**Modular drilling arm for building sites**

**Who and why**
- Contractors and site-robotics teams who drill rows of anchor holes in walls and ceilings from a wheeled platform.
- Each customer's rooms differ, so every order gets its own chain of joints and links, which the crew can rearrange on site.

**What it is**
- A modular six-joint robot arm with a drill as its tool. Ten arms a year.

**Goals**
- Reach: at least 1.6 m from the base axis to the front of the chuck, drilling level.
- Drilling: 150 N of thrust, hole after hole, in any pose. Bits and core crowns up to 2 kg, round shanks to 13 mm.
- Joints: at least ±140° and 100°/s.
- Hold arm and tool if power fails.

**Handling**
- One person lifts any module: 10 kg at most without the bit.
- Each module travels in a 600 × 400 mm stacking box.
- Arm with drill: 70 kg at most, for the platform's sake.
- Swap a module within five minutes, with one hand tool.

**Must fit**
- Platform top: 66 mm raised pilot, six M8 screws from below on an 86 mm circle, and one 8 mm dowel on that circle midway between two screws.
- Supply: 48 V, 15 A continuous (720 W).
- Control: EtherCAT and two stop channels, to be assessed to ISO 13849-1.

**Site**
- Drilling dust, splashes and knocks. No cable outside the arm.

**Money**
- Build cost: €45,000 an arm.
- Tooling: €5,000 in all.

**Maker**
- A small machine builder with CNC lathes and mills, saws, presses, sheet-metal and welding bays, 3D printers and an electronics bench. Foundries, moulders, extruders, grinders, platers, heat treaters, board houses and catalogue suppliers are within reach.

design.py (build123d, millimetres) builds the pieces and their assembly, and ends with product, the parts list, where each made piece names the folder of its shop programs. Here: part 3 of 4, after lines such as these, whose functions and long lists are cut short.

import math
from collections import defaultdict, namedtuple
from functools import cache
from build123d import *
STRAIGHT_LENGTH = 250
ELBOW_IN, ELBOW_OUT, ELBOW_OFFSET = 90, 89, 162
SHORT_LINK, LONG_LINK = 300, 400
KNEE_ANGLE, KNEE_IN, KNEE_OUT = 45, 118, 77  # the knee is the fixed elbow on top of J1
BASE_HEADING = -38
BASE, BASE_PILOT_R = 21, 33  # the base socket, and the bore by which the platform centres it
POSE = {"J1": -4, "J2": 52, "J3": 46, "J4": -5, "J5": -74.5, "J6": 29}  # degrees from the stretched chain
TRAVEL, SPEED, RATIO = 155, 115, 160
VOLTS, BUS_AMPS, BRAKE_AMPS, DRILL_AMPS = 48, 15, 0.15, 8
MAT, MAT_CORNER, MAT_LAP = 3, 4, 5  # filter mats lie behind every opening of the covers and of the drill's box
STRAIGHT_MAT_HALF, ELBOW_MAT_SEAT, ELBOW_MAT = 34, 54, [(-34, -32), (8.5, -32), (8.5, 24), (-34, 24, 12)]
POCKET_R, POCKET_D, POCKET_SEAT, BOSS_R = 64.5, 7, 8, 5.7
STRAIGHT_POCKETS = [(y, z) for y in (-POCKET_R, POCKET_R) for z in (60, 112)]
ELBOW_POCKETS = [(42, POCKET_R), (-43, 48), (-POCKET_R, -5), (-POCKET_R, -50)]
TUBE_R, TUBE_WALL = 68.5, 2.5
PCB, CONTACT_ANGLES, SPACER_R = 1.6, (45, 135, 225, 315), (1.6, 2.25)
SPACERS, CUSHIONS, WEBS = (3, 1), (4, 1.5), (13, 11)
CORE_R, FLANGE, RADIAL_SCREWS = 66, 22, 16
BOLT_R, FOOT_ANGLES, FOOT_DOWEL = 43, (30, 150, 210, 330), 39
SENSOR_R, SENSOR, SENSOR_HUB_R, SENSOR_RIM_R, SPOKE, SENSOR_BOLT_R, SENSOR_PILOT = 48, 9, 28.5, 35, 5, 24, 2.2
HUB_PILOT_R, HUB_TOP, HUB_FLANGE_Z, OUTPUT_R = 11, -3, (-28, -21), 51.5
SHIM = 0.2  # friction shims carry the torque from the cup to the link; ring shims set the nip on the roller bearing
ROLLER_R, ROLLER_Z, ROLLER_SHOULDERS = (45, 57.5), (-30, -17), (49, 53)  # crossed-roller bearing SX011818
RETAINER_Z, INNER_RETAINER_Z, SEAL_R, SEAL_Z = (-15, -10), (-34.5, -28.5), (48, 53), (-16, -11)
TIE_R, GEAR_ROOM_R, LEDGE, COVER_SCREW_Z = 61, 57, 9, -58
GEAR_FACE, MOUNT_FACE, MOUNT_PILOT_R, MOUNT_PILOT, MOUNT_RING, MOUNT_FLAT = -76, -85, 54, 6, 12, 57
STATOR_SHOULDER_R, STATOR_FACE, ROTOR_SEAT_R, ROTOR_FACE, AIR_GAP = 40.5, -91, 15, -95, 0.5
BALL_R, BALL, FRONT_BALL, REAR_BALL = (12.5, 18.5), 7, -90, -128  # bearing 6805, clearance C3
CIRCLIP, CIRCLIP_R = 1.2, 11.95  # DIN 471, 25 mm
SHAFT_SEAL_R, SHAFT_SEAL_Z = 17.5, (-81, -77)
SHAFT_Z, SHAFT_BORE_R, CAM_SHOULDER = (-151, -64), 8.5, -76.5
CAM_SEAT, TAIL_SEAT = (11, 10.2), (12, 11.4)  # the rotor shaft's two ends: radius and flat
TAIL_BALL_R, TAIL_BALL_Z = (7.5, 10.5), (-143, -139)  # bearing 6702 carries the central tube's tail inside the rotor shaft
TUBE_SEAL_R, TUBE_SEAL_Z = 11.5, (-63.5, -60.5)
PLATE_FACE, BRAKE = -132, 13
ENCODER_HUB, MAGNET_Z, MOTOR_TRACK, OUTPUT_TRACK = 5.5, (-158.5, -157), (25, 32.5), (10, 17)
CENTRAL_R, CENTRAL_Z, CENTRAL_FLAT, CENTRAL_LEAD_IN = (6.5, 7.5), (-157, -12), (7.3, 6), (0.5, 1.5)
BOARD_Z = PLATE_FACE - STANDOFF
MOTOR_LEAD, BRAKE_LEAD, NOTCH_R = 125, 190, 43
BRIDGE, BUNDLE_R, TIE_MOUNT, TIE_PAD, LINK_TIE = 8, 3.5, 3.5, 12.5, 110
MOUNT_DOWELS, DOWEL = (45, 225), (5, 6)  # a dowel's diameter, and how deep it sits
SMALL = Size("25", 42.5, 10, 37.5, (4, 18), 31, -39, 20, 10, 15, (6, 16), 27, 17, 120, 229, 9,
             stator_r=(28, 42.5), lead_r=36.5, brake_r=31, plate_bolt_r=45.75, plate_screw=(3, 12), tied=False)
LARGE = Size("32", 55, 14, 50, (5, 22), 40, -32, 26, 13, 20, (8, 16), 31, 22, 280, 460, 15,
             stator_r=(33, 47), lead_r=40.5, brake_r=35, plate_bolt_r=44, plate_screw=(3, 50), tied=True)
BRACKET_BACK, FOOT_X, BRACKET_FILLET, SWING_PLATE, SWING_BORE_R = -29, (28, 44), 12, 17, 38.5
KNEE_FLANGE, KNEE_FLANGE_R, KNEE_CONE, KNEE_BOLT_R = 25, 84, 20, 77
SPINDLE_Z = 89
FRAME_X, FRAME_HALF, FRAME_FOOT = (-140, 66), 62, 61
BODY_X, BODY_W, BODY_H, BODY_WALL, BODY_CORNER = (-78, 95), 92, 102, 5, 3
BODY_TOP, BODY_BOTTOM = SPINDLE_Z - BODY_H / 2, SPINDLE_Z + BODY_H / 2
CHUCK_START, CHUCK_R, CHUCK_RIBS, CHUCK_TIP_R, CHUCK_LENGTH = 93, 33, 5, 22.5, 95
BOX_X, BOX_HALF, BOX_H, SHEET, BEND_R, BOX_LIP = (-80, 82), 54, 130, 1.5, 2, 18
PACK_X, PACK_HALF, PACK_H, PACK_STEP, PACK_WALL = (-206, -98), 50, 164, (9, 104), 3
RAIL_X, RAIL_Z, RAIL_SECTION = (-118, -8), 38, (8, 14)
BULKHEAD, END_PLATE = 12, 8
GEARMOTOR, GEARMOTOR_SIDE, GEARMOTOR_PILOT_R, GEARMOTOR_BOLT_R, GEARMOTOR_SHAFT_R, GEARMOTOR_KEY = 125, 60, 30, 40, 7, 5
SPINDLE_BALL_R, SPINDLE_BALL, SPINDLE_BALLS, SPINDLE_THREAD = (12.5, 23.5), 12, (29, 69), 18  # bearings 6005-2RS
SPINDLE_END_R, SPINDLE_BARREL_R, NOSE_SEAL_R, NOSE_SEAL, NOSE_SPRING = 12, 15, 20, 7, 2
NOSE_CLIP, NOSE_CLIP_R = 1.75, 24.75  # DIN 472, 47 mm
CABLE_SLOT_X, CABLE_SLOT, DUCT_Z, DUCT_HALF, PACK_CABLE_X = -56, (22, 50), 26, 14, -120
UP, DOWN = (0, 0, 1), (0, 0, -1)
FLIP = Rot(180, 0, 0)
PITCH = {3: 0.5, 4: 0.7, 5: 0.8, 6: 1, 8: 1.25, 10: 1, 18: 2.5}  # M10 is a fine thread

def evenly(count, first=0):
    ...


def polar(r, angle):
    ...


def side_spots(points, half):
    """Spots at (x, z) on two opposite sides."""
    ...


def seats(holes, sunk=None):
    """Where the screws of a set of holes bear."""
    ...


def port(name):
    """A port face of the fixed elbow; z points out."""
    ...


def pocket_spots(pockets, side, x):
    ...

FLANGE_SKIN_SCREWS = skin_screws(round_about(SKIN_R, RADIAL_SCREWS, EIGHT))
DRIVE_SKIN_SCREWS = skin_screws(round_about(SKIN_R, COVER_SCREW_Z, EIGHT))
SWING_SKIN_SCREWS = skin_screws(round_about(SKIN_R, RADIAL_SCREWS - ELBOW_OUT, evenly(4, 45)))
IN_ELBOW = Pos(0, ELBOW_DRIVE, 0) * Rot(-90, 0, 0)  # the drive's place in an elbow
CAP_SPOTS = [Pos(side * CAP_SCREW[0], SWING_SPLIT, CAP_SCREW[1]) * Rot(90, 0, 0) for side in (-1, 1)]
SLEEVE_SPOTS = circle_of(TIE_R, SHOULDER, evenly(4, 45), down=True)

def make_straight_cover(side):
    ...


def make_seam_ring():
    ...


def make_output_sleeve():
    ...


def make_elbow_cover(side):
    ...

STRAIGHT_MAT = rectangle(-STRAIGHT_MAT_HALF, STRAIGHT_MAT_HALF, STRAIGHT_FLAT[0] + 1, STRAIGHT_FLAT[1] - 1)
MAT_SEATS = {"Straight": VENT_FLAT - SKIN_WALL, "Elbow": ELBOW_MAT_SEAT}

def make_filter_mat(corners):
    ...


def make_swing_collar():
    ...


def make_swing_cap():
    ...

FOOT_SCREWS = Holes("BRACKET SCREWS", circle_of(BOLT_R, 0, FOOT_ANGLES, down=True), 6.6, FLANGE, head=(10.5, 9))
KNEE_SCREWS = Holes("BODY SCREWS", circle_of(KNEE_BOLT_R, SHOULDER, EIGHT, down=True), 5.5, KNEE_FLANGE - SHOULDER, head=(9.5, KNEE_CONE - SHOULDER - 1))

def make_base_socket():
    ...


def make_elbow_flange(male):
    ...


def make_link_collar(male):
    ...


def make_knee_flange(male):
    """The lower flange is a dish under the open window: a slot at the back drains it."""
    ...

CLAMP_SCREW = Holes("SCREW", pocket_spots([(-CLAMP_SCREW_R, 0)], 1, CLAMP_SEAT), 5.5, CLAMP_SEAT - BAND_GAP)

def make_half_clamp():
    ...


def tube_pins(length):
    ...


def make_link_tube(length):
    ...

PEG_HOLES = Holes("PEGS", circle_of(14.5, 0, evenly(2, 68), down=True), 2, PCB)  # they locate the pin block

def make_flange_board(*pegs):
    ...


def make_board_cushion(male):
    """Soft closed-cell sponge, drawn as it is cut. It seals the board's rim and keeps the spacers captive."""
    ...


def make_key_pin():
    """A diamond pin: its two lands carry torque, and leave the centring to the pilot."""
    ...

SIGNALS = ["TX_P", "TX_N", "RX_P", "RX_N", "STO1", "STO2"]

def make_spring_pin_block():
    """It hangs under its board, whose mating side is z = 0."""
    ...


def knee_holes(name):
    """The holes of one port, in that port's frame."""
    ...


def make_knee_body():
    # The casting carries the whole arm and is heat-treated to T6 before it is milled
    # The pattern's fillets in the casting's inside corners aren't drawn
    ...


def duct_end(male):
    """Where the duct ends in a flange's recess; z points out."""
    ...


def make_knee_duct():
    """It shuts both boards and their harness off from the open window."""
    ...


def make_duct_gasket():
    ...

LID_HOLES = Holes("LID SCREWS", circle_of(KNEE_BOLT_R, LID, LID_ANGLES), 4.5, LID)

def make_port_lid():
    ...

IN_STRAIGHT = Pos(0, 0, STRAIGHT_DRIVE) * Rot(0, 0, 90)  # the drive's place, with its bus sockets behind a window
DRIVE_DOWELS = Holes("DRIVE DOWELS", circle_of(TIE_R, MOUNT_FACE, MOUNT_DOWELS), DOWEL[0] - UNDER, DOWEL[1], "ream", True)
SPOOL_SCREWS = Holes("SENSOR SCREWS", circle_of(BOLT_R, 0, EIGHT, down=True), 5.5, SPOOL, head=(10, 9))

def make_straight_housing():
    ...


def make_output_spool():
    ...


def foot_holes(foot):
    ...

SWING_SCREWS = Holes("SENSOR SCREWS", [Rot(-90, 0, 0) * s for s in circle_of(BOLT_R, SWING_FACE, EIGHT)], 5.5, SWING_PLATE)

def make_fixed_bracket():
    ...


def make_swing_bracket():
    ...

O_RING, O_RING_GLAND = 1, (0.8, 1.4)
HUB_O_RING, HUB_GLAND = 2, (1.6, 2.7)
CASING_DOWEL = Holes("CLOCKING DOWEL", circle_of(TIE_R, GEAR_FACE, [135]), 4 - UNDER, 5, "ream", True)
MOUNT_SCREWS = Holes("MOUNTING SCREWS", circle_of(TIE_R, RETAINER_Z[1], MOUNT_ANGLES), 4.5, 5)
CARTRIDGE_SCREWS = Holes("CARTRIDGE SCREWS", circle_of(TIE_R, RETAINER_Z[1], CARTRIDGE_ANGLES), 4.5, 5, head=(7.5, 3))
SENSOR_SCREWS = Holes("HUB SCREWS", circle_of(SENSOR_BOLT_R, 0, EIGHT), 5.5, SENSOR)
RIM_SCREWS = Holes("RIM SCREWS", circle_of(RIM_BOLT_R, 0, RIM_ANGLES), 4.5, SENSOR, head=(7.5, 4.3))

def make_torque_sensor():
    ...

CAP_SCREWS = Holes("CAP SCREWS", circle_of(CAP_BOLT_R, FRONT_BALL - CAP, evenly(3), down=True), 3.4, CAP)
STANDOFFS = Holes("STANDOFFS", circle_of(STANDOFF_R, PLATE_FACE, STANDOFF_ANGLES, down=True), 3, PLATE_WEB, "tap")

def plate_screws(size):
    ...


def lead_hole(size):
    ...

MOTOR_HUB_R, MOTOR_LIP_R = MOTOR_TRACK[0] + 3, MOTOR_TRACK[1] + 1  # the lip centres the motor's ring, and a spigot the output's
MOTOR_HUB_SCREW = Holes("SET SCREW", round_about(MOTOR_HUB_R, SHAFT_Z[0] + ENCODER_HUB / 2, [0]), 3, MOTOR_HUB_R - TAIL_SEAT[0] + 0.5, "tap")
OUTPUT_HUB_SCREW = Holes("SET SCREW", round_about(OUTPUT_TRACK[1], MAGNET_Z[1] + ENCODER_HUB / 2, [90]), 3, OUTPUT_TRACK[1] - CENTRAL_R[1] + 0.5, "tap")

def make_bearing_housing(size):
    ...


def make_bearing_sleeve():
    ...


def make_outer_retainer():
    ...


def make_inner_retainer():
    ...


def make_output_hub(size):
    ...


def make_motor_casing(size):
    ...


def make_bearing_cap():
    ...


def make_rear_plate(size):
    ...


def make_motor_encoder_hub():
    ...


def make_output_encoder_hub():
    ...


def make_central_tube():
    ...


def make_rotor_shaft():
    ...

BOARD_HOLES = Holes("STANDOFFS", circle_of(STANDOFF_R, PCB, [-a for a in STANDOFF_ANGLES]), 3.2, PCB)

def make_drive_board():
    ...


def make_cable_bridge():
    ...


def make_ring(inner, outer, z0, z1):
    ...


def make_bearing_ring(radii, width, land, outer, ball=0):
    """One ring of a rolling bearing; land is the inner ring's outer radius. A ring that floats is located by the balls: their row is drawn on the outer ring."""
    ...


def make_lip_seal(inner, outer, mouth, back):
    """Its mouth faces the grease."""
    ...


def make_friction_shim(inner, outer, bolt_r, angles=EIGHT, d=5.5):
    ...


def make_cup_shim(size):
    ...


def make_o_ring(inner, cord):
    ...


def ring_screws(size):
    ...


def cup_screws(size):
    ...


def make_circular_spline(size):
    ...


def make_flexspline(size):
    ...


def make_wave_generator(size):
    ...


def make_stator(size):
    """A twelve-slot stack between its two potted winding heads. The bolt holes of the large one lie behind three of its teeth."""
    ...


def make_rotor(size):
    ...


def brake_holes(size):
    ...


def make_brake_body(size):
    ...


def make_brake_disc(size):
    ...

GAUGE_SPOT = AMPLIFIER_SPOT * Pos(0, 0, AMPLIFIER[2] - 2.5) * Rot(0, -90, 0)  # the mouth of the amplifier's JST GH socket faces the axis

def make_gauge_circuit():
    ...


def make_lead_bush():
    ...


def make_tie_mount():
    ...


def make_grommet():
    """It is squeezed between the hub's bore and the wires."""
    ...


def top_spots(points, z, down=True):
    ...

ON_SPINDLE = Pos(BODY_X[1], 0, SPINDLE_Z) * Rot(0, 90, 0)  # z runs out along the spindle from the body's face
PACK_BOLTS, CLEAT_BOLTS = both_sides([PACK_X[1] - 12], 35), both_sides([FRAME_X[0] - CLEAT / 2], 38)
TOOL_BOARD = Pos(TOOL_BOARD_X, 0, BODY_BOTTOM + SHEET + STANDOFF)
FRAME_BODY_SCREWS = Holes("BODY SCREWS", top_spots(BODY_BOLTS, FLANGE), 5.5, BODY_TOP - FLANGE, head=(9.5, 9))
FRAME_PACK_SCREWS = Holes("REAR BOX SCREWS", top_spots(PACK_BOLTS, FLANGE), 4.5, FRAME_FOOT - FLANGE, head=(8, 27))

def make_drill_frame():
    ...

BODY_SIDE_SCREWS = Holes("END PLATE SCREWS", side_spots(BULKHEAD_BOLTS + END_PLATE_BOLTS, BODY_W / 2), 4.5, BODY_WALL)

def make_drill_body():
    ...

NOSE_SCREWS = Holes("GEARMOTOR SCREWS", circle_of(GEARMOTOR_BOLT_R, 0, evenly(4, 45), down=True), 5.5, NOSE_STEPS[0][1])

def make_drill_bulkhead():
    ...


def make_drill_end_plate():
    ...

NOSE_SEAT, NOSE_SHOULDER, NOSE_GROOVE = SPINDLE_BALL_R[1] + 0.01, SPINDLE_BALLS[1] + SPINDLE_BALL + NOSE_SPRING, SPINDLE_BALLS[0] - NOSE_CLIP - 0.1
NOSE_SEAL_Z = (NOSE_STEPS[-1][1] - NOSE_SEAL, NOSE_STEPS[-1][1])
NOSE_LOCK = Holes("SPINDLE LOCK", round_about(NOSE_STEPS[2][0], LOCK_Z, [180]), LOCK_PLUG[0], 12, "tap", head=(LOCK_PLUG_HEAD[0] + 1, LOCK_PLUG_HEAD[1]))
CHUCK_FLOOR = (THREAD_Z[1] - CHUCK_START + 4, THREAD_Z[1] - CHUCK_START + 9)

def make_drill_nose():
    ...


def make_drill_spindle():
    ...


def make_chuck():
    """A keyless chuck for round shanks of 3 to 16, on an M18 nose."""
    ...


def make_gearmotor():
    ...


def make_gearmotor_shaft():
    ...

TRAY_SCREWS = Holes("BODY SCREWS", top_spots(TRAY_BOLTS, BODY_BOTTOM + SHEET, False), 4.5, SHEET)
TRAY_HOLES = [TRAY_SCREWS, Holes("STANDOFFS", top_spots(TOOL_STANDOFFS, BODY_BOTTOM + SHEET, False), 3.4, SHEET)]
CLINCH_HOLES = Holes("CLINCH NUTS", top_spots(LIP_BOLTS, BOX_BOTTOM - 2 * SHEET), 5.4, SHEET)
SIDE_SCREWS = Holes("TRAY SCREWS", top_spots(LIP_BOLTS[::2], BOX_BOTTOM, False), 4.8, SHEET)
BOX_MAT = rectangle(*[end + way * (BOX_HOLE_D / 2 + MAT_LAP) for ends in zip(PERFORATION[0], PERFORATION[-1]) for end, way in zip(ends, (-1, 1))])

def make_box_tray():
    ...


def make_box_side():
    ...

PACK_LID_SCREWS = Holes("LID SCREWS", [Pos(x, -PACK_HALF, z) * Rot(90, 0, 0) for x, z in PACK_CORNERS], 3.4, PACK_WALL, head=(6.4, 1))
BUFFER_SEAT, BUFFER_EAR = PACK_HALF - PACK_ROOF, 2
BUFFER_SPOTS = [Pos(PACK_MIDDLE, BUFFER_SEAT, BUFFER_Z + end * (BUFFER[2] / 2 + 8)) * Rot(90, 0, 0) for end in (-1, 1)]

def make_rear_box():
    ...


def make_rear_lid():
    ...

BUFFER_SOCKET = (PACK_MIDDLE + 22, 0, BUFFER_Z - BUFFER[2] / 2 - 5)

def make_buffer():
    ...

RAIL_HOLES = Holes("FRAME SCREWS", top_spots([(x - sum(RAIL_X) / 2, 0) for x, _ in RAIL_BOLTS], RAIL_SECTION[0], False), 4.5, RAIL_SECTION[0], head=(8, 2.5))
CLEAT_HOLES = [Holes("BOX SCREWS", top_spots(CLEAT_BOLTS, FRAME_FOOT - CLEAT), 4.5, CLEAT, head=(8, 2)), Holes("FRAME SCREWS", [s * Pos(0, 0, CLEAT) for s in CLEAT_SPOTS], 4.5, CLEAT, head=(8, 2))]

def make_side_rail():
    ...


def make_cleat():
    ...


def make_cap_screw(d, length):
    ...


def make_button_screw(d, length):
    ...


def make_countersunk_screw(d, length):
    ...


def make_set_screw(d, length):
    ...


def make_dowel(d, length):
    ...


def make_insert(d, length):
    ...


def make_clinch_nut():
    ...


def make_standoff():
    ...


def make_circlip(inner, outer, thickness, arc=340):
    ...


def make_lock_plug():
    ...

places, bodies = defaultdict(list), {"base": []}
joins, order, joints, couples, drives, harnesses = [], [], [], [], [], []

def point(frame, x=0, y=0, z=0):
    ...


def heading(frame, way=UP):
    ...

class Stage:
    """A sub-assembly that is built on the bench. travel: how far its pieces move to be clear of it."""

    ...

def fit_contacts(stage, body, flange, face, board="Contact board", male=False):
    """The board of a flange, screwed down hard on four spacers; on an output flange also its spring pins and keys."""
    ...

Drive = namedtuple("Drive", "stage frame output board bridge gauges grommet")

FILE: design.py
def build_drive(joint, size, frame, fixed, moving):
    """One drive cartridge, with its joint, its rotor and its gear."""
    output, spinning = frame * Rot(0, 0, POSE[joint]), f"{joint} rotor"

    rotor = Stage(f"{joint} rotor set", 110)
    shaft = rotor.fit("Rotor shaft", spinning, output)
    magnets = rotor.fit(f"Rotor {size.name}", spinning, output, DOWN, glue=shaft)
    rotor.fit("Tail bearing outer ring", spinning, output * Pos(0, 0, TAIL_BALL_Z[0]), DOWN, press=shaft)
    rotor.fit("Tail bearing inner ring", moving, output * Pos(0, 0, TAIL_BALL_Z[0]), along=True)

    retainer = Stage(f"{joint} retainer", 30)
    ring = retainer.fit("Outer retainer", fixed, frame)
    retainer.fit("Output seal", fixed, frame, DOWN, press=ring)

    sensor = Stage(f"{joint} sensor", 40)
    hub = sensor.fit(f"Output hub {size.name}", moving, output)
    sensor.fit("Hub O ring", moving, output * Pos(0, 0, sum(HUB_FLANGE_Z) / 2))
    sensor.fit("Hub friction shim", moving, output * Pos(0, 0, -SENSOR - SHIM))
    wheel = sensor.fit("Torque sensor", moving, output)
    gauges = sensor.fit("Gauge circuit", moving, output, glue=wheel)
    sensor.fit_all("Screw M5x20", moving, output, SENSOR_SCREWS.spots)

    carrier = Stage(f"{joint} output bearing", 70)
    sleeve = carrier.fit("Bearing sleeve", moving, output)
    carrier.take(retainer, frame, DOWN)
    carrier.fit("Outer ring shim", fixed, frame * Pos(0, 0, ROLLER_Z[1]), DOWN)
    carrier.fit("Roller bearing inner ring", moving, output * Pos(0, 0, ROLLER_Z[0]), DOWN, press=sleeve)
    outer_ring = carrier.fit("Roller bearing outer ring", fixed, frame * Pos(0, 0, ROLLER_Z[0]), along=True)
    carrier.fit("Inner ring shim", moving, output * Pos(0, 0, ROLLER_Z[0] - SHIM), DOWN)
    carrier.fit("Inner retainer", moving, output, DOWN)
    carrier.take(sensor, frame)
    carrier.fit_all("Screw M4x30", moving, output, seats(RIM_SCREWS))

    head = Stage(f"{joint} output end", 170)
    head.fit(f"Bearing housing {size.name}", fixed, frame, press=outer_ring)
    head.take(carrier, frame)
    head.fit(f"Cup friction shim {size.name}", moving, output * Pos(0, 0, size.cup_seat), DOWN)
    cup = head.fit(f"Flexspline {size.name}", moving, output, DOWN)
    head.fit_all("Screw M{}x{}".format(*size.cup_screw), moving, output, cup_screws(size).spots)
    head.fit(f"Circular spline {size.name}", fixed, frame, DOWN)
    head.fit_all("Screw M{}x{}".format(*size.ring_screw), fixed, frame, ring_screws(size).spots)
    head.fit("Central tube", moving, output, DOWN, glue=hub)  # it cures with its tail in the bearing

    drive, variant = Stage(f"{joint} drive", 200), f" {size.name}" if size.tied else ""
    casing = drive.fit(f"Motor casing{variant}", fixed, frame)
    drive.fit("Rotor bearing outer ring", fixed, frame * Pos(0, 0, FRONT_BALL), DOWN, press=casing)
    front_ring = drive.fit("Rotor bearing inner ring", spinning, output * Pos(0, 0, FRONT_BALL), along=True)
    drive.fit("Bearing cap", fixed, frame, DOWN)
    drive.fit_all("Button screw M3x6", fixed, frame, CAP_SCREWS.spots)
    stator = drive.fit(f"Stator {size.name}", fixed, frame, DOWN, glue=casing)  # three guide pins line a tied stator's holes up with the casing's until it has cured
    drive.take(rotor, frame, DOWN)  # on a mandrel, against a sleeve that backs the inner ring through the seal's bore
    joins.append([front_ring, shaft, "press"])
    drive.fit("Circlip", spinning, output * Pos(0, 0, FRONT_BALL + BALL), snap=shaft)
    drive.fit("Shaft seal", fixed, frame, press=casing)
    plate = drive.fit(f"Rear plate{variant}", fixed, frame, DOWN)
    drive.fit_all("Lead bush", fixed, frame, lead_hole(size).spots, press=plate)
    drive.fit_all("Screw M{}x{}".format(*size.plate_screw), fixed, frame, plate_screws(size).spots)
    drive.fit("Rotor bearing inner ring", spinning, output * Pos(0, 0, REAR_BALL), DOWN, press=shaft)
    drive.fit("Rotor bearing outer ring", fixed, frame * Pos(0, 0, REAR_BALL), along=True)
    cam = drive.fit(f"Wave generator {size.name}", spinning, output, glue=shaft)
    drive.fit("Tube seal", spinning, output, press=cam)
    drive.fit("O ring", fixed, frame * Pos(0, 0, GEAR_FACE + O_RING_GLAND[1] / 2))
    drive.fit_all("Dowel 4x10", fixed, frame, seats(CASING_DOWEL, CASING_DOWEL.depth), press=casing)
    drive.take(head, frame)  # the rotor is turned as the wave generator enters the cup
    drive.fit_all("Screw M4x70", fixed, frame, seats(CARTRIDGE_SCREWS))
    drive.fit("Wave spring", fixed, frame, DOWN)
    springs = "soft" if joint == "J1" else size.name  # J1 bears no weight as torque
    brake = drive.fit(f"Brake body {springs}", fixed, frame, DOWN)
    drive.fit(f"Brake disc {springs}", spinning, output, along=True)
    drive.fit_all("Screw M3x16", fixed, frame, seats(brake_holes(size)))
    for side, body, screw, on in (("Motor", spinning, MOTOR_HUB_SCREW, MOTOR_HUB_R - TAIL_SEAT[1]), ("Output", moving, OUTPUT_HUB_SCREW, OUTPUT_TRACK[1] - CENTRAL_FLAT[0])):
        holder = drive.fit(f"{side} encoder hub", body, output, DOWN)
        drive.fit_all("Set screw M3x5", body, output, seats(screw, on - 5))
        drive.fit(f"{side} encoder ring", body, output, DOWN, glue=holder)
    drive.fit_all("Standoff", fixed, frame, STANDOFFS.spots)
    seat = frame * Pos(0, 0, BOARD_Z) * FLIP
    board = drive.fit("Drive board", fixed, seat)
    bridge = drive.fit("Cable bridge", fixed, seat * Pos(0, 0, PCB))
    drive.fit_all("Screw M3x16", fixed, seat, seats(BOARD_HOLES, -BRIDGE)[:2])
    drive.fit_all("Button screw M3x6", fixed, seat, BOARD_HOLES.spots[2:])
    grommet = drive.fit("Grommet", moving, output, press=hub)
    wire_motor(drive, joint, size, frame, board, stator, brake)

    hinge = {"type": "hinge", "on": fixed, "axis": heading(frame)}
    joints.append({"name": joint, **hinge, "moves": moving, "at": point(frame, z=sum(ROLLER_Z) / 2), "range": [-TRAVEL - POSE[joint], TRAVEL - POSE[joint]]})
    joints.append({"name": spinning, **hinge, "moves": spinning, "at": point(frame, z=FRONT_BALL)})
    couples.append({"follows": spinning, "drive": joint, "ratio": -RATIO, "between": [cam, cup], "unit": True})
    drives.append({"joint": joint, "by": [stator, magnets], "rated": size.rated, "peak": size.peak, "speed": SPEED, "brake": True})
    return Drive(drive, frame, output, board, bridge, gauges, grommet)


Module = namedtuple("Module", "stage start first last end")  # first and last: its two flanges; start and end: their mating faces


def fit_drive(module, drive, fixed, moving, holder):
    """Dowels and screws a cartridge to its housing or bracket, and lays the friction shim on its output."""
    module.fit_all("Dowel 5x12", fixed, drive.frame, seats(DRIVE_DOWELS, DOWEL[1]), press=holder)
    module.take(drive.stage, drive.frame)
    module.fit_all("Screw M4x85", fixed, drive.frame, MOUNT_SCREWS.spots)
    module.fit("Rim friction shim", moving, drive.output)


def build_straight(joint, size, start, fixed, moving):
    module = Stage(f"{joint} module", 260)
    drive = build_drive(joint, size, start * IN_STRAIGHT, fixed, moving)
    end = start * Pos(0, 0, STRAIGHT_LENGTH) * Rot(0, 0, POSE[joint])
    housing = module.fit("Straight housing", fixed, start)
    fit_drive(module, drive, fixed, moving, housing)
    inlet = fit_contacts(module, fixed, housing, start)
    wire_input(module, joint, inlet, drive.board, [115, *way_of(start, (14, -5, 12), (10, -19, 23), (-12, -30, 24), (-33, -17, 27))],
               [130, *way_of(start, (17, 9, 15), (22, 16, 30), (2, 34, 30), (-28, 25, 33))])
    spool = module.fit("Output spool", moving, end * FLIP, DOWN)
    module.fit_all("Screw M5x25", moving, end * FLIP, seats(SPOOL_SCREWS))
    outlet = fit_contacts(module, moving, spool, end * FLIP, male=True)
    wire_through(drive.stage, joint, drive, outlet, [76, *way_of(end * FLIP, (-6, -9, 19), (3, -20, 15), (16, -11, 10))],
                 [76, *way_of(end * FLIP, (6, -6, 17), (20, -4, 15), (20, 9, 9))])
    module.fit("Seam ring", fixed, drive.frame)
    module.fit("Output sleeve", moving, end * FLIP, DOWN)
    module.fit_all("Countersunk screw M3x8", moving, end * FLIP, SLEEVE_SPOTS)
    fit_covers(module, "Straight", fixed, start, start, drive.frame, STRAIGHT_POCKETS, -1)
    return Module(module, start, housing, spool, end)


def fit_covers(module, kind, body, frame, start, drive_frame, pockets, side):
    """The two half covers of a joint, with their filter mats; side: the one from which the screws go in."""
    for name, way in (("back", -side), ("front", side)):
        half = Stage(f"{module.name} {name} cover", 80)
        cover = half.fit(f"{kind} {name} cover", body, frame)
        seat = Plane.YZ.offset(way * (MAT_SEATS[kind] - MAT / 2) - MAT / 2)
        half.fit(f"{kind} filter mat", body, frame * seat.location, (0, 0, -way), glue=cover)
        if name == "back":
            half.fit_all("Insert M3", body, frame, pocket_spots(pockets, side, 0), press=cover)
        module.take(half, frame, (way, 0, 0))
    module.fit_all("Screw M3x12", body, frame, pocket_spots(pockets, side, POCKET_SEAT))
    module.fit_all("Button screw M3x6", body, start, seats(FLANGE_SKIN_SCREWS))
    module.fit_all("Button screw M3x6", body, drive_frame, seats(DRIVE_SKIN_SCREWS))


def fit_flange(stage, piece, body, face, holder):
    """Dowels and screws a flange to the foot of a bracket or frame."""
    stage.fit_all("Dowel 5x12", body, face, seats(foot_holes(FLANGE)[1], DOWEL[1]), press=holder)
    flange = stage.fit(piece, body, face, DOWN)
    stage.fit_all("Screw M6x25", body, face, seats(FOOT_SCREWS))
    return flange


def build_elbow(joint, size, start, fixed, moving):
    centre = start * Pos(0, 0, ELBOW_IN)
    swing = centre * Rot(0, POSE[joint], 0) * Pos(0, ELBOW_OFFSET, 0) * FLIP
    face = swing * Pos(0, 0, -ELBOW_OUT)
    module, arm, outward = Stage(f"{joint} module", 300), Stage(f"{joint} swinging half", 170), (0, -1, 0)
    drive = build_drive(joint, size, centre * IN_ELBOW, fixed, moving)
    holder = module.fit("Fixed bracket", fixed, centre)
    first = fit_flange(module, "Input flange", fixed, start, holder)
    fit_drive(module, drive, fixed, moving, holder)
    inlet = fit_contacts(module, fixed, first, start)
    wire_input(module, joint, inlet, drive.board, [102, *way_of(centre, (12, -6, -78), (4, -26, -62), (-4, -54, -52))], [108, *way_of(centre, (18, 5, -78), (16, -22, -62), (12, -45, -52))])

    last = fit_flange(arm, "Output flange", moving, face, arm.fit("Swing bracket", moving, swing))
    collar = arm.fit("Swing collar", moving, swing, (0, 1, 0))
    arm.fit_all("Insert M3", moving, swing, CAP_SPOTS, press=collar)
    arm.fit_all("Button screw M3x6", moving, swing, seats(SWING_SKIN_SCREWS)[:2])
    module.take(arm, drive.frame)
    module.fit_all("Screw M5x25", moving, swing, [seat * FLIP for seat in seats(SWING_SCREWS, SWING_PLATE)])
    outlet = fit_contacts(module, moving, last, face, male=True)
    wire_through(module, joint, drive, outlet, [118, *way_of(swing, (0, 5, -8), (2, -2, -40), (11, 0, -70))], [122, *way_of(swing, (4, 7, -8), (10, 4, -40), (17, 10, -68))])
    module.fit("Swing cap", moving, swing, outward)
    module.fit_all("Screw M3x12", moving, swing, [spot * Pos(0, 0, POCKET_SEAT) for spot in CAP_SPOTS])
    module.fit_all("Button screw M3x6", moving, swing, seats(SWING_SKIN_SCREWS)[2:])
    fit_covers(module, "Elbow", fixed, centre, start, drive.frame, ELBOW_POCKETS, 1)
    return Module(module, start, first, last, face * FLIP)


def build_knee(start, body):
    centre, module, lining = start * Pos(0, 0, KNEE_IN), Stage("fixed elbow", 120), Stage("knee duct", 20)
    duct = lining.fit("Knee duct", body, centre)
    lining.fit_all("Duct gasket", body, centre, [duct_end(False), duct_end(True)], glue=duct)
    casting = module.fit("Knee body", body, centre)

    def fit_port(name, piece):
        face = centre * port(name) * Pos(0, 0, KNEE_FLANGE) * FLIP
        module.fit_all("Dowel 4x10", body, centre * port(name), seats(knee_holes(name)[1], 5), press=casting)
        flange = module.fit(piece, body, face, DOWN)
        module.fit_all("Screw M5x16", body, face, seats(KNEE_SCREWS))
        return flange, face

    last, end = fit_port("out", "Knee output flange")
    module.take(lining, centre, path=[(-8, 0, -8), (0, 0, -2 * KNEE_IN)])
    first, _ = fit_port("in", "Knee input flange")
    open_duct = len(module.steps)
    outlet = fit_contacts(module, body, last, end, male=True)
    inlet = fit_contacts(module, body, first, start, "Link board")
    wire_link(module, inlet, outlet, hold(start, (0, -2, 70)), hold(end, (6, 2, 45), DOWN), (72, 88), (66, 72), back=len(module.steps) - open_duct)
    module.fit("Port lid", body, centre * port("spare"))
    module.fit_all("Button screw M4x8", body, centre * port("spare"), LID_HOLES.spots)
    return Module(module, start, first, last, end * FLIP)


def build_link(name, length, start, body):
    module, end = Stage(f"{name.lower()} link", 130), start * Pos(0, 0, length)
    tube = module.fit(f"{name} tube", body, start)
    wall = math.sqrt((TUBE_R - TUBE_WALL) ** 2 - (TIE_PAD / 2) ** 2)
    spots = [start * Pos(wall, 0, z) * Rot(0, -90, turn) for z, turn in ((LINK_TIE, 90), (length - LINK_TIE, -90))]
    ties = [hold(spot, (0, 0, TIE_MOUNT + BUNDLE_R), (0, 1, 0), tie=module.fit("Tie mount", body, spot, (0, 1, 0), glue=tube)) for spot in spots]
    open_tube = len(module.steps)
    first = module.fit("Input collar", body, start, DOWN, glue=tube)
    last = module.fit("Output collar", body, end * FLIP, DOWN, glue=tube)
    pins = seats(tube_pins(length), 6)
    for collar, spots in ((first, pins[:2]), (last, pins[2:])):
        module.fit_all("Dowel 4x6", body, start, spots, press=collar)  # into the wet epoxy; a jig on the keys clocks the collars until it has cured
    outlet = fit_contacts(module, body, last, end * FLIP, male=True)
    inlet = fit_contacts(module, body, first, start, "Link board")
    wire_link(module, inlet, outlet, *ties, (148, 158), (160, 162), back=len(module.steps) - open_tube)  # the tails reach out of the collars for plugging
    return Module(module, start, first, last, end)


def build_drill(start, body):
    nose_frame, module = start * ON_SPINDLE, Stage("drill", 300)

    rotor = Stage("spindle set", 60)
    spindle = rotor.fit("Drill spindle", "spindle", nose_frame)
    for z, way in zip(SPINDLE_BALLS, (DOWN, UP)):
        rotor.fit("Spindle bearing inner ring", "spindle", nose_frame * Pos(0, 0, z), way, press=spindle)  # by a sleeve on the inner ring
        rotor.fit("Spindle bearing outer ring", body, nose_frame * Pos(0, 0, z), along=True)

    head = Stage("spindle head", 130)
    nose = head.fit("Drill nose", body, nose_frame)
    head.fit("Nose wave spring", body, nose_frame, DOWN)
    head.take(rotor, nose_frame, DOWN)
    head.fit("Nose circlip", body, nose_frame * Pos(0, 0, SPINDLE_BALLS[0] - NOSE_CLIP), DOWN, snap=nose)
    head.fit("Nose seal", body, nose_frame, press=nose)

    unit = Stage("drill drive", 140)
    unit.fit("Drill bulkhead", body, start)
    motor = unit.fit("Gearmotor", body, nose_frame, DOWN)
    shaft = unit.fit("Gearmotor shaft", "spindle", nose_frame, along=True)
    unit.take(head, nose_frame)
    unit.fit_all("Screw M5x30", body, nose_frame, [seat * FLIP for seat in seats(NOSE_SCREWS, NOSE_SCREWS.depth)])
    unit.fit("Chuck", "spindle", nose_frame * Pos(0, 0, CHUCK_START))
    unit.fit("Screw M6x20", "spindle", nose_frame * Pos(0, 0, CHUCK_START + CHUCK_FLOOR[1]))
    unit.fit_all("Lock plug", body, nose_frame, seats(NOSE_LOCK))

    pack = Stage("rear box", 120)
    box = pack.fit("Rear box", body, start)
    pack.fit_all("Insert M4", body, start, top_spots(PACK_BOLTS + CLEAT_BOLTS, FRAME_FOOT) + BUFFER_SPOTS, press=box)
    pack.fit_all("Insert M3", body, start, seats(PACK_LID_SCREWS, PACK_WALL), press=box)
    buffer = pack.fit("Buffer", body, start, (0, -1, 0))
    pack.fit_all("Button screw M4x8", body, start, [spot * Pos(0, 0, BUFFER_EAR) for spot in BUFFER_SPOTS])

    tray = Stage("tray", 30)
    sheet = tray.fit("Box tray", body, start)
    tray.fit_all("Clinch nut M4", body, start, CLINCH_HOLES.spots, press=sheet)
    mounts = tray.fit_all("Tie mount", body, start, TIE_SPOTS, glue=sheet)

    module.fit("Drill body", body, start)
    module.take(unit, nose_frame)
    module.fit("Drill end plate", body, start, (-1, 0, 0))
    module.fit_all("Button screw M4x12", body, start, BODY_SIDE_SCREWS.spots)
    frame = module.fit("Drill frame", body, start, DOWN)
    module.fit_all("Screw M5x12", body, start, seats(FRAME_BODY_SCREWS))
    flange = fit_flange(module, "Input flange", body, start, frame)
    for side in side_spots([(sum(RAIL_X) / 2, RAIL_Z)], FRAME_HALF):
        module.fit("Side rail", body, start * side)
        module.fit_all("Button screw M4x12", body, start * side, seats(RAIL_HOLES))
    module.fit("Cleat", body, start, (-1, 0, 0))
    module.fit_all("Screw M4x18", body, start, seats(CLEAT_HOLES[1]))
    module.take(pack, start)
    module.fit_all("Screw M4x18", body, start, seats(FRAME_PACK_SCREWS) + seats(CLEAT_HOLES[0]))
    module.take(tray, start)
    module.fit_all("Button screw M4x6", body, start, TRAY_SCREWS.spots)
    module.fit_all("Standoff", body, start, TRAY_HOLES[1].spots)
    board = module.fit("Drive board", body, start * TOOL_BOARD)
    module.fit_all("Button screw M3x6", body, start * TOOL_BOARD, BOARD_HOLES.spots)
    inlet = fit_contacts(module, body, flange, start)
    wire_drill(module, start, inlet, board, motor, buffer, mounts)
    module.fit("Rear lid", body, start, (0, -1, 0))
    module.fit_all("Button screw M3x6", body, start, seats(PACK_LID_SCREWS))
    for side in (start, start * Pos(sum(BOX_X), 0, 0) * Rot(0, 0, 180)):
        panel = Stage(f"box side {len(places['Box side']) + 1}", 60)
        wall = panel.fit("Box side", body, side)
        panel.fit("Box filter mat", body, side * Plane.XZ.offset(BOX_HALF - SHEET - MAT).location, DOWN, glue=wall)
        module.take(panel, side, (0, -1, 0))
        module.fit_all("Button screw M4x6", body, side, SIDE_SCREWS.spots)

    joints.append({"name": "spindle", "type": "hinge", "on": body, "moves": "spindle", "at": point(nose_frame, z=SPINDLE_BALLS[1]), "axis": heading(nose_frame)})
    drives.append({"joint": "spindle", "by": [motor, shaft], "rated": 4, "peak": 12, "speed": 4500})
    return Module(module, start, flange, None, nose_frame * Pos(0, 0, CHUCK_START + CHUCK_LENGTH))


def couple(arm, below, module, body, clamp="Half clamp"):
    """Stacks a module on the one below, and closes the coupling with two half clamps and two screws."""
    arm.take(module.stage, module.start)
    halves = [module.start * Rot(0, 0, turn) for turn in (0, 180)]
    for half in halves:
        arm.fit(clamp, body, half, (1, 0, 0), clamp=[below.last, module.first])
    for half in halves:
        arm.fit_all("Screw M5x20", body, half, CLAMP_SCREW.spots)
    return module


def build_arm():
    """The last two elbows and the drill are coupled half a turn round."""
    arm, face, reverse = Stage("arm", 90), Pos(0, 0, BASE) * Rot(0, 0, BASE_HEADING), Rot(0, 0, 180)
    foot = arm.fit("Base socket", "base", face * FLIP, DOWN)
    fit_contacts(arm, "base", foot, face * FLIP, male=True)  # the platform's two leads plug into this board from below
    top = Module(arm, face, None, foot, face)
    top = couple(arm, top, build_straight("J1", LARGE, top.end, "base", "link 1"), "base")
    top = couple(arm, top, build_knee(top.end, "link 1"), "link 1")
    top = couple(arm, top, build_link("Short", SHORT_LINK, top.end, "link 1"), "link 1", "Link half clamp")
    top = couple(arm, top, build_straight("J2", LARGE, top.end, "link 1", "link 2"), "link 1")
    top = couple(arm, top, build_elbow("J3", LARGE, top.end, "link 2", "link 3"), "link 2")
    top = couple(arm, top, build_straight("J4", LARGE, top.end, "link 3", "link 4"), "link 3")
    top = couple(arm, top, build_elbow("J5", LARGE, top.end * reverse, "link 4", "link 5"), "link 4")
    top = couple(arm, top, build_link("Long", LONG_LINK, top.end, "link 5"), "link 5", "Link half clamp")
    top = couple(arm, top, build_elbow("J6", SMALL, top.end * reverse, "link 5", "link 6"), "link 5")
    top = couple(arm, top, build_drill(top.end * reverse, "link 6"), "link 6")
    order.extend(arm.steps)
    return top.end


# ---------------------------------------------------------------- wiring

SIGNAL_WIRES = list(zip(range(1, 7), SIGNALS, ["yellow", "orange", "white", "blue", "violet", "grey"]))
PAIR_CABLE = {"kind": "2x0.05 screened twisted pair, 100 ohm, miniature PFA torsion cable", "d": 1.9}
GAUGE_CABLE = {"kind": "4x0.05 screened miniature PFA torsion cable", "d": 1.9}
SUPPLY_WIRES = [(1, "GND", "black"), (2, "+48V", "red")]
GAUGE_WIRES = {"+3V3": "red", "GND": "black", "TORQUE": "green", "TORQUE_ZERO": "white"}
TIE_SPOTS = [Pos(BOX_X[0] + SHEET, y, BODY_BOTTOM + 35) * Rot(0, 90, 90) for y in (-18, 0, 18)]
BOARD_TOP = Pos(0, 0, BOARD_Z) * FLIP * Pos(0, 0, PCB)


def lay(stage, name, ends, holds, runs, wires, cables=(), back=0):
    """Adds a harness, which is laid after the stage's latest step, or so many steps back."""
    harnesses.append({"name": name, "after": stage.steps[-1 - back]["put"][0], "ends": ends, "holds": holds, "runs": runs, "wires": wires, "cables": list(cables)})


def socket(board, ref, **more):
    return {"board": board, "ref": ref, **more}


def hold(frame, at, way=UP, **by):
    return {**by, "at": point(frame, *at), "along": heading(frame, way)}


def way_of(frame, *corners):
    return [point(frame, *corner) for corner in corners]


def supply(start, end, amps=BUS_AMPS):
    return [[net, f"{start}.{pin}", f"{end}.{pin}", f"AWG16 silicone flex {colour}", amps] for pin, net, colour in SUPPLY_WIRES]


def stop_channels(start, end):
    return [[net, f"{start}.{pin}", f"{end}.{pin}", f"AWG28 PTFE flex {colour}", 0.02] for pin, net, colour in SIGNAL_WIRES[4:]]


def network_pairs(start, end, onward=False):
    """The two EtherCAT pairs, with their screens on pins 7 and 8. onward: they leave a network node.
    A screen is grounded at the network node alone; at the contact board it ends in a capacitor, so that it carries none of the bus's return."""
    cores = [[f"OUT_{net}>{net}" if onward else net, str(pin), str(pin), colour, 0.02] for pin, net, colour in SIGNAL_WIRES[:4]]
    screen = "GND>SCREEN" if onward else "SCREEN>GND"
    return [{**PAIR_CABLE, "from": start, "to": end, "cores": [*pair, [screen, pin, pin, "black", 0]]} for pair, pin in ((cores[:2], "7"), (cores[2:], "8"))]


def motor_leads(motor, spot, thermistor=False):
    leads = [polar(1.7, angle) for angle in evenly(3)] + [polar(2.5, angle) for angle in (60, 300)] * thermistor
    return {"on": motor, "by": "lead", "at": point(spot), "out": heading(spot), "pins": {str(pin): point(spot, *at) for pin, at in enumerate(leads, 1)}}


def phases(amps):
    return [[phase, f"motor.{pin}", f"bridge.{pin}", f"AWG16 silicone {colour}", amps] for pin, (phase, colour) in enumerate(zip("UVW", ("yellow", "red", "black")), 1)]


def twisted(*via):
    return {"via": list(via), "cover": "twisted"}


def wire_motor(stage, joint, size, frame, board, stator, brake):
    top, lead, side = frame * BOARD_TOP, frame * Rot(0, 0, MOTOR_LEAD), frame * Rot(0, 0, BRAKE_LEAD)
    ends = {"motor": motor_leads(stator, lead * Pos(size.lead_r, 0, STATOR_FACE - size.stator) * FLIP, thermistor=True),
            "bridge": socket(board, "J5", fitted_in_place=True), "winding": socket(board, "J8")}
    runs = [{"via": ["motor", 78 - size.stator, point(lead, NOTCH_R - 2, 0, SHAFT_Z[0]), "fork"], "cover": "sleeve"},
            ["fork", 52, point(top, -22, -23, 31), "bridge"], twisted("fork", 33, point(top, -20, -28, 19), "winding")]
    wires = [[net, f"motor.{3 + pin}", f"winding.{pin}", "AWG28 PTFE white", 0.01] for pin, net in enumerate(("WINDING", "GND"), 1)]
    lay(stage, f"{joint} motor", ends, {"fork": hold(lead, (NOTCH_R - 1, 0, BOARD_Z - 8), DOWN)}, runs, phases(size.amps) + wires)
    ends = {"coil": {"on": brake, "by": "lead", "at": point(side, size.brake_r, 0, PLATE_FACE - 9), "out": heading(side, (1, 0, 0))}, "switch": socket(board, "J6")}
    wires = [[net, f"coil.{pin}", f"switch.{pin}", "AWG24 PTFE blue", BRAKE_AMPS] for pin, net in enumerate(("FUSED", "BRAKE"), 1)]
    lay(stage, f"{joint} brake", ends, {}, [twisted("coil", 86 - size.brake_r, point(side, 43.5, 0, BOARD_Z), point(top, -41, 1, 14), "switch")], wires)


def wire_input(stage, joint, inlet, board, power_way, data_way):
    """Their slack lets the contact board be plugged before it is screwed into its flange."""
    ends = {"flange": socket(inlet, "J2"), "drive": socket(board, "J1", keyed="male")}
    lay(stage, f"{joint} supply", ends, {}, [twisted("flange", *power_way, "drive")], supply("flange", "drive"), back=2)
    ends = {"flange": socket(inlet, "J3"), "drive": socket(board, "J3", keyed="by its reach")}
    lay(stage, f"{joint} data", ends, {}, [["flange", *data_way, "drive"]], stop_channels("flange", "drive"), network_pairs("flange", "drive"), back=2)


BUS_WIRES = supply("power", "far power") + stop_channels("data", "far data")


def wire_through(stage, joint, drive, outlet, power_way, data_way):
    """From the drive board through the central tube, which takes the twist, to the output flange."""
    top, board = drive.frame * BOARD_TOP, drive.board
    mouth = drive.output * GAUGE_SPOT
    ends = {"power": socket(board, "J2", keyed="female"), "data": socket(board, "J4", keyed="by its reach"), "torque": socket(board, "J7"),
            "far power": socket(outlet, "J2"), "far data": socket(outlet, "J3"),
            "gauges": {"on": drive.gauges, "by": "JST GH 4", "at": point(mouth), "out": heading(mouth), "row": heading(mouth, (0, 1, 0))}}
    holds = {"tie": hold(top, (0, 0, BRIDGE + 3), tie=drive.bridge), "grommet": hold(drive.output, (0, 0, HUB_TOP - 3), by=drive.grommet)}
    runs = [["power", 43, point(top, -1.5, -11, 30), "tie"], ["data", 49, point(top, 7, -13, 25), "tie"], ["torque", 58, point(top, -10, -14, 26), "tie"], ["tie", 171, "grommet"],
            ["grommet", *power_way, "far power"], ["grommet", *data_way, "far data"], ["grommet", 24, "gauges"]]
    cores = [[net, str(pin), str(pin), colour, 0.02] for pin, (net, colour) in enumerate(GAUGE_WIRES.items(), 1)]
    lay(stage, f"{joint} through", ends, holds, runs, BUS_WIRES, [*network_pairs("data", "far data", onward=True), {**GAUGE_CABLE, "from": "torque", "to": "gauges", "cores": cores}])


def wire_link(stage, inlet, outlet, near, far, tails, far_tails, back=0):
    """A sleeved trunk between two holds; tails: the free lengths of the supply and of the data beyond each."""
    ends = {"power": socket(inlet, "J2"), "data": socket(inlet, "J3"), "far power": socket(outlet, "J2"), "far data": socket(outlet, "J3")}
    runs = [["power", tails[0], "near"], ["data", tails[1], "near"], {"via": ["near", round(1.03 * math.dist(near["at"], far["at"])), "far"], "cover": "braid"},
            ["far", far_tails[0], "far power"], ["far", far_tails[1], "far data"]]
    lay(stage, stage.name.capitalize(), ends, {"near": near, "far": far}, runs, BUS_WIRES, network_pairs("data", "far data", onward=True), back)

def wire_drill(stage, start, inlet, board, motor, buffer, mounts):
    """Three bundles pass side by side behind the gear motor, and are tied to the tray's rear wall."""
    top, duct, x = start * TOOL_BOARD * Pos(0, 0, PCB), (DUCT_Z + BODY_TOP) / 2, CABLE_SLOT_X
    bus_tie, buffer_tie, motor_tie = (hold(start * spot, (0, 0, TIE_MOUNT + BUNDLE_R), (0, 1, 0), tie=mount) for spot, mount in zip(TIE_SPOTS, mounts))
    ends = {"power": socket(inlet, "J2"), "data": socket(inlet, "J3"), "far power": socket(board, "J1", keyed="male"), "far data": socket(board, "J3", keyed="by its reach")}
    holds = {"fork": hold(start, (-14, -2, duct), (-1, 0, 0)), "tie": bus_tie, "far fork": hold(top, (-22, -38, 52), (1, 0, 0))}
    way = way_of(start, (x + 14, -8, duct), (x, -14, BODY_TOP + 10), (x, -30, SPINDLE_Z), (x - 3, -16, BODY_BOTTOM))
    runs = [["power", 51, point(start, 13, -2, 19), "fork"], ["data", 65, point(start, 17, 9, 19), "fork"], {"via": ["fork", 192, *way, "tie", 100, "far fork"], "cover": "braid"},
            ["far fork", 48, "far power"], ["far fork", 62, "far data"]]
    lay(stage, "Drill input", ends, holds, runs, BUS_WIRES, network_pairs("data", "far data"), back=2)

    ends = {"board": socket(board, "J2", keyed="female"),
            "buffer": {"on": buffer, "by": "XT30", "at": point(start, *BUFFER_SOCKET), "out": heading(start, DOWN), "row": heading(start, (1, 0, 0))}}
    way = way_of(start, (x - 3, 0, BODY_BOTTOM), (x, 2, BODY_TOP + 10), (x - 20, 2, duct), (PACK_CABLE_X + 15, 0, duct + 3), (PACK_CABLE_X, 0, FRAME_FOOT))
    lay(stage, "Drill buffer", ends, {"tie": buffer_tie}, [twisted("board", 130, point(top, -45, -14, 42), "tie", 270, *way, "buffer")], supply("board", "buffer", DRILL_AMPS))

    rear = start * Pos(BODY_X[1] - BULKHEAD - GEARMOTOR, 16, SPINDLE_Z + 20) * Rot(0, -90, 0)
    ends = {"motor": motor_leads(motor, rear), "bridge": socket(board, "J5")}
    run = twisted("motor", 85, point(start, x - 3, 16, BODY_BOTTOM), "tie", 112, point(top, -55, 4, 38), "bridge")
    lay(stage, "Drill motor", ends, {"tie": motor_tie}, [run], phases(DRILL_AMPS))


def copies(piece, shape):
    return [place * shape for place in places[piece]]


def made(folder, material, finish, **more):
    return {"folder": folder, "material": material, "finish": finish, **more}


def unit(name, grams, finish="steel", material="steel", **more):
    return {"bought": name, "grams": grams, "finish": finish, "material": material, **more}


def thread(male, d, z0, z1, at=(0, 0)):
    return {"male": male, "d": d, "pitch": PITCH[d], "from": [*at, z0], "to": [*at, z1]}


STRONG, PLAIN, FOLDING, STEEL = "aluminium 7075-T6", "aluminium 6061-T6", "aluminium 5052-H32", "alloy steel 42CrMo4"
BLUE, GREY, LIGHT_GREY, ANODISED = "#24407c paint", "#626262 paint", "#7c7c7c paint", "aluminium"
SMALL_GEAR = f"strain wave reducer, high-torque cup-type component set CSG-25, {RATIO}:1, average 140 N m, repeated peak 229, momentary 408"
LARGE_GEAR = f"strain wave reducer, high-torque cup-type component set CSG-32, {RATIO}:1, average 281 N m, repeated peak 484, momentary 892"
SMALL_MOTOR = "frameless servo motor 85 x 27, 48 V 9 A, 1.2 N m, peak 3.6 N m, 3100 rpm, with 10k winding thermistor"
LARGE_MOTOR = "frameless servo motor 94 x 31, 48 V 15 A, 2.5 N m, peak 7.5 N m, 3300 rpm unloaded, with three bolt holes and 10k winding thermistor"
DRILL_MOTOR = "sensorless brushless planetary gear motor, 60 frame, 48 V 8 A 320 W, 4:1, 750 rpm"
# The roller bearing's static limit is 1860 N m of tilt; J1's gets the most, in a brake stop with the arm stretched.
ROLLER_BEARING, TAIL_BEARING = "crossed roller bearing SX011818, 90 x 115 x 13", "ball bearing 6702-2Z, 15 x 21 x 4"
SPINDLE_BEARING = "sealed ball bearing 6005-2RS, 25 x 47 x 12"
# The brakes of J2 to J6 hold weight and thrust together in every pose; each brake slips below its gear set's momentary limit.
# J1's brake has the large one's outside and softer springs, which spare J1's roller bearing.
SMALL_BRAKE, SOFT_BRAKE, LARGE_BRAKE = (f"spring-applied holding brake {2 * size.brake_r} x {BRAKE}, 48 V 7 W, {torque} N m"
                                        for size, torque in ((SMALL, 1.3), (LARGE, 1.3), (LARGE, 3.2)))

if __name__ == "__main__":
    chuck_face = build_arm()
    assembly = Compound(children=[
        *copies("Base socket", make_base_socket()),  # Base socket
        *copies("Half clamp", make_half_clamp()),  # Half clamp
        *copies("Link half clamp", make_half_clamp()),  # Link half clamp
        *copies("Straight housing", make_straight_housing()),  # Straight housing
        *copies("Output spool", make_output_spool()),  # Output spool
        *copies("Straight front cover", make_straight_cover(-1)),  # Straight front cover
        *copies("Straight back cover", make_straight_cover(1)),  # Straight back cover
        *copies("Seam ring", make_seam_ring()),  # Seam ring
        *copies("Output sleeve", make_output_sleeve()),  # Output sleeve
        *copies("Input flange", make_elbow_flange(False)),  # Input flange
        *copies("Output flange", make_elbow_flange(True)),  # Output flange
        *copies("Fixed bracket", make_fixed_bracket()),  # Fixed bracket
        *copies("Swing bracket", make_swing_bracket()),  # Swing bracket
        *copies("Elbow front cover", make_elbow_cover(1)),  # Elbow front cover
        *copies("Elbow back cover", make_elbow_cover(-1)),  # Elbow back cover
        *copies("Swing collar", make_swing_collar()),  # Swing collar
        *copies("Swing cap", make_swing_cap()),  # Swing cap
        *copies("Knee body", make_knee_body()),  # Knee body
        *copies("Knee input flange", make_knee_flange(False)),  # Knee input flange
        *copies("Knee output flange", make_knee_flange(True)),  # Knee output flange
        *copies("Port lid", make_port_lid()),  # Port lid
        *copies("Short tube", make_link_tube(SHORT_LINK)),  # Short tube
        *copies("Long tube", make_link_tube(LONG_LINK)),  # Long tube
        *copies("Input collar", make_link_collar(False)),  # Input collar
        *copies("Output collar", make_link_collar(True)),  # Output collar
        *copies("Contact board", make_flange_board(PEG_HOLES)),  # Contact board
        *copies("Link board", make_flange_board()),  # Link board
        *copies("Board cushion", make_board_cushion(True)),  # Board cushion
        *copies("Input cushion", make_board_cushion(False)),  # Input cushion
        *copies("Knee duct", make_knee_duct()),  # Knee duct
        *copies("Duct gasket", make_duct_gasket()),  # Duct gasket
        *copies("Straight filter mat", make_filter_mat(STRAIGHT_MAT)),  # Straight filter mat
        *copies("Elbow filter mat", make_filter_mat(ELBOW_MAT)),  # Elbow filter mat
        *copies("Box filter mat", make_filter_mat(BOX_MAT)),  # Box filter mat
        *copies("Motor casing", make_motor_casing(SMALL)),  # Motor casing
        *copies("Motor casing 32", make_motor_casing(LARGE)),  # Motor casing 32
        *copies("Bearing cap", make_bearing_cap()),  # Bearing cap
        *copies("Output hub 25", make_output_hub(SMALL)),  # Output hub 25
        *copies("Output hub 32", make_output_hub(LARGE)),  # Output hub 32
        *copies("Bearing housing 25", make_bearing_housing(SMALL)),  # Bearing housing 25
        *copies("Bearing housing 32", make_bearing_housing(LARGE)),  # Bearing housing 32
        *copies("Bearing sleeve", make_bearing_sleeve()),  # Bearing sleeve
        *copies("Outer retainer", make_outer_retainer()),  # Outer retainer
        *copies("Inner retainer", make_inner_retainer()),  # Inner retainer
        *copies("Torque sensor", make_torque_sensor()),  # Torque sensor
        *copies("Rotor shaft", make_rotor_shaft()),  # Rotor shaft
        *copies("Rear plate", make_rear_plate(SMALL)),  # Rear plate
        *copies("Rear plate 32", make_rear_plate(LARGE)),  # Rear plate 32
        *copies("Central tube", make_central_tube()),  # Central tube
        *copies("Motor encoder hub", make_motor_encoder_hub()),  # Motor encoder hub
        *copies("Output encoder hub", make_output_encoder_hub()),  # Output encoder hub
        *copies("Drive board", make_drive_board()),  # Drive board
        *copies("Cable bridge", make_cable_bridge()),  # Cable bridge
        *copies("Drill frame", make_drill_frame()),  # Drill frame
        *copies("Drill body", make_drill_body()),  # Drill body
        *copies("Drill bulkhead", make_drill_bulkhead()),  # Drill bulkhead
        *copies("Drill end plate", make_drill_end_plate()),  # Drill end plate
        *copies("Drill nose", make_drill_nose()),  # Drill nose
        *copies("Drill spindle", make_drill_spindle()),  # Drill spindle
        *copies("Box tray", make_box_tray()),  # Box tray
        *copies("Box side", make_box_side()),  # Box side
        *copies("Rear box", make_rear_box()),  # Rear box
        *copies("Rear lid", make_rear_lid()),  # Rear lid
        *copies("Side rail", make_side_rail()),  # Side rail
        *copies("Cleat", make_cleat()),  # Cleat
        *copies("Circular spline 25", make_circular_spline(SMALL)),  # Circular spline 25
        *copies("Flexspline 25", make_flexspline(SMALL)),  # Flexspline 25
        *copies("Wave generator 25", make_wave_generator(SMALL)),  # Wave generator 25
        *copies("Brake body 25", make_brake_body(SMALL)),  # Brake body 25
        *copies("Brake disc 25", make_brake_disc(SMALL)),  # Brake disc 25
        *copies("Stator 25", make_stator(SMALL)),  # Stator 25
        *copies("Rotor 25", make_rotor(SMALL)),  # Rotor 25
        *copies("Circular spline 32", make_circular_spline(LARGE)),  # Circular spline 32
        *copies("Flexspline 32", make_flexspline(LARGE)),  # Flexspline 32
        *copies("Wave generator 32", make_wave_generator(LARGE)),  # Wave generator 32
        *copies("Brake body 32", make_brake_body(LARGE)),  # Brake body 32
        *copies("Brake disc 32", make_brake_disc(LARGE)),  # Brake disc 32
        *copies("Brake body soft", make_brake_body(LARGE)),  # Brake body soft
        *copies("Brake disc soft", make_brake_disc(LARGE)),  # Brake disc soft
        *copies("Stator 32", make_stator(LARGE)),  # Stator 32
        *copies("Rotor 32", make_rotor(LARGE)),  # Rotor 32
        *copies("Roller bearing inner ring", make_bearing_ring(ROLLER_R, ROLLER_Z[1] - ROLLER_Z[0], 51, False)),  # Roller bearing inner ring
        *copies("Roller bearing outer ring", make_bearing_ring(ROLLER_R, ROLLER_Z[1] - ROLLER_Z[0], 51, True)),  # Roller bearing outer ring
        *copies("Rotor bearing inner ring", make_bearing_ring(BALL_R, BALL, 14.4, False)),  # Rotor bearing inner ring
        *copies("Rotor bearing outer ring", make_bearing_ring(BALL_R, BALL, 14.4, True)),  # Rotor bearing outer ring
        *copies("Tail bearing inner ring", make_bearing_ring(TAIL_BALL_R, TAIL_BALL_Z[1] - TAIL_BALL_Z[0], 8.9, False, ball=1.6)),  # Tail bearing inner ring
        *copies("Tail bearing outer ring", make_bearing_ring(TAIL_BALL_R, TAIL_BALL_Z[1] - TAIL_BALL_Z[0], 8.9, True, ball=1.6)),  # Tail bearing outer ring
        *copies("Spindle bearing inner ring", make_bearing_ring(SPINDLE_BALL_R, SPINDLE_BALL, 16, False, ball=6.35)),  # Spindle bearing inner ring
        *copies("Spindle bearing outer ring", make_bearing_ring(SPINDLE_BALL_R, SPINDLE_BALL, 16, True, ball=6.35)),  # Spindle bearing outer ring
        *copies("Motor encoder ring", make_ring(*MOTOR_TRACK, *MAGNET_Z)),  # Motor encoder ring
        *copies("Output encoder ring", make_ring(*OUTPUT_TRACK, *MAGNET_Z)),  # Output encoder ring
        *copies("Gauge circuit", make_gauge_circuit()),  # Gauge circuit
        *copies("Output seal", make_lip_seal(*SEAL_R, *SEAL_Z)),  # Output seal
        *copies("Shaft seal", make_lip_seal(BALL_R[0], SHAFT_SEAL_R, *SHAFT_SEAL_Z[::-1])),  # Shaft seal
        *copies("Tube seal", make_lip_seal(CENTRAL_R[1], TUBE_SEAL_R, *TUBE_SEAL_Z[::-1])),  # Tube seal
        *copies("Nose seal", make_lip_seal(SPINDLE_END_R, NOSE_SEAL_R, *NOSE_SEAL_Z)),  # Nose seal
        *copies("Hub friction shim", make_friction_shim(HUB_PILOT_R + 0.1, SENSOR_HUB_R, SENSOR_BOLT_R)),  # Hub friction shim
        *copies("Rim friction shim", make_friction_shim(SWING_BORE_R, SENSOR_R - 0.2, BOLT_R)),  # Rim friction shim
        *copies("Cup friction shim 25", make_cup_shim(SMALL)),  # Cup friction shim 25
        *copies("Cup friction shim 32", make_cup_shim(LARGE)),  # Cup friction shim 32
        *copies("Inner ring shim", make_ring(ROLLER_R[0], ROLLER_SHOULDERS[0], 0, SHIM)),  # Inner ring shim
        *copies("Outer ring shim", make_ring(SEAL_R[1], ROLLER_R[1] - 0.1, 0, SHIM)),  # Outer ring shim
        *copies("O ring", make_o_ring(GEAR_ROOM_R, O_RING)),  # O ring
        *copies("Hub O ring", make_o_ring(SENSOR_RIM_R - HUB_O_RING, HUB_O_RING)),  # Hub O ring
        *copies("Wave spring", make_ring(15.5, BALL_R[1] - 0.3, PLATE_FACE, REAR_BALL)),  # Wave spring
        *copies("Nose wave spring", make_ring(SPINDLE_BALL_R[1] - 3, SPINDLE_BALL_R[1] - 0.3, NOSE_SHOULDER - NOSE_SPRING, NOSE_SHOULDER)),  # Nose wave spring
        *copies("Input spacer", make_ring(*SPACER_R, 0, SPACERS[False])),  # Input spacer
        *copies("Output spacer", make_ring(*SPACER_R, 0, SPACERS[True])),  # Output spacer
        *copies("Grommet", make_grommet()),  # Grommet
        *copies("Lead bush", make_lead_bush()),  # Lead bush
        *copies("Tie mount", make_tie_mount()),  # Tie mount
        *copies("Spring pin block", make_spring_pin_block()),  # Spring pin block
        *copies("Standoff", make_standoff()),  # Standoff
        *copies("Gearmotor", make_gearmotor()),  # Gearmotor
        *copies("Gearmotor shaft", make_gearmotor_shaft()),  # Gearmotor shaft
        *copies("Chuck", make_chuck()),  # Chuck
        *copies("Buffer", make_buffer()),  # Buffer
        *copies("Circlip", make_circlip(CIRCLIP_R, CIRCLIP_R + 3, CIRCLIP)),  # Circlip
        *copies("Nose circlip", make_circlip(NOSE_CLIP_R - 4, NOSE_CLIP_R, NOSE_CLIP, 320)),  # Nose circlip
        *copies("Lock plug", make_lock_plug()),  # Lock plug
        *copies("Screw M3x12", make_cap_screw(3, 12)),  # Screw M3x12
        *copies("Screw M3x16", make_cap_screw(3, 16)),  # Screw M3x16
        *copies("Screw M3x50", make_cap_screw(3, 50)),  # Screw M3x50
        *copies("Screw M4x18", make_cap_screw(4, 18)),  # Screw M4x18
        *copies("Screw M4x30", make_cap_screw(4, 30)),  # Screw M4x30
        *copies("Screw M4x70", make_cap_screw(4, 70)),  # Screw M4x70
        *copies("Screw M4x85", make_cap_screw(4, 85)),  # Screw M4x85
        *copies("Screw M5x12", make_cap_screw(5, 12)),  # Screw M5x12
        *copies("Screw M5x16", make_cap_screw(5, 16)),  # Screw M5x16
        *copies("Screw M5x20", make_cap_screw(5, 20)),  # Screw M5x20
        *copies("Screw M5x22", make_cap_screw(5, 22)),  # Screw M5x22
        *copies("Screw M5x25", make_cap_screw(5, 25)),  # Screw M5x25
        *copies("Screw M5x30", make_cap_screw(5, 30)),  # Screw M5x30
        *copies("Screw M6x16", make_cap_screw(6, 16)),  # Screw M6x16
        *copies("Screw M6x20", make_cap_screw(6, 20)),  # Screw M6x20
        *copies("Screw M6x25", make_cap_screw(6, 25)),  # Screw M6x25
        *copies("Screw M8x16", make_cap_screw(8, 16)),  # Screw M8x16
        *copies("Button screw M3x6", make_button_screw(3, 6)),  # Button screw M3x6
        *copies("Button screw M3x8", make_button_screw(3, 8)),  # Button screw M3x8
        *copies("Button screw M3x10", make_button_screw(3, 10)),  # Button screw M3x10
        *copies("Button screw M4x6", make_button_screw(4, 6)),  # Button screw M4x6
        *copies("Button screw M4x8", make_button_screw(4, 8)),  # Button screw M4x8
        *copies("Button screw M4x12", make_button_screw(4, 12)),  # Button screw M4x12
        *copies("Countersunk screw M3x8", make_countersunk_screw(3, 8)),  # Countersunk screw M3x8
        *copies("Set screw M3x5", make_set_screw(3, 5)),  # Set screw M3x5
        *copies("Dowel 5x12", make_dowel(5, 12)),  # Dowel 5x12
        *copies("Key pin", make_key_pin()),  # Key pin
        *copies("Dowel 4x6", make_dowel(4, 6)),  # Dowel 4x6
        *copies("Dowel 4x10", make_dowel(4, 10)),  # Dowel 4x10
        *copies("Insert M3", make_insert(3, 4)),  # Insert M3
        *copies("Insert M4", make_insert(4, 6)),  # Insert M4
        *copies("Clinch nut M4", make_clinch_nut()),  # Clinch nut M4
    ])

    product = {
        "name": "Modular construction arm with drill",
        "yearly": 10,
        "pieces": {
            "Base socket": made("base_socket", STRONG, ANODISED),
            "Half clamp": made("half_clamp", STRONG, BLUE),
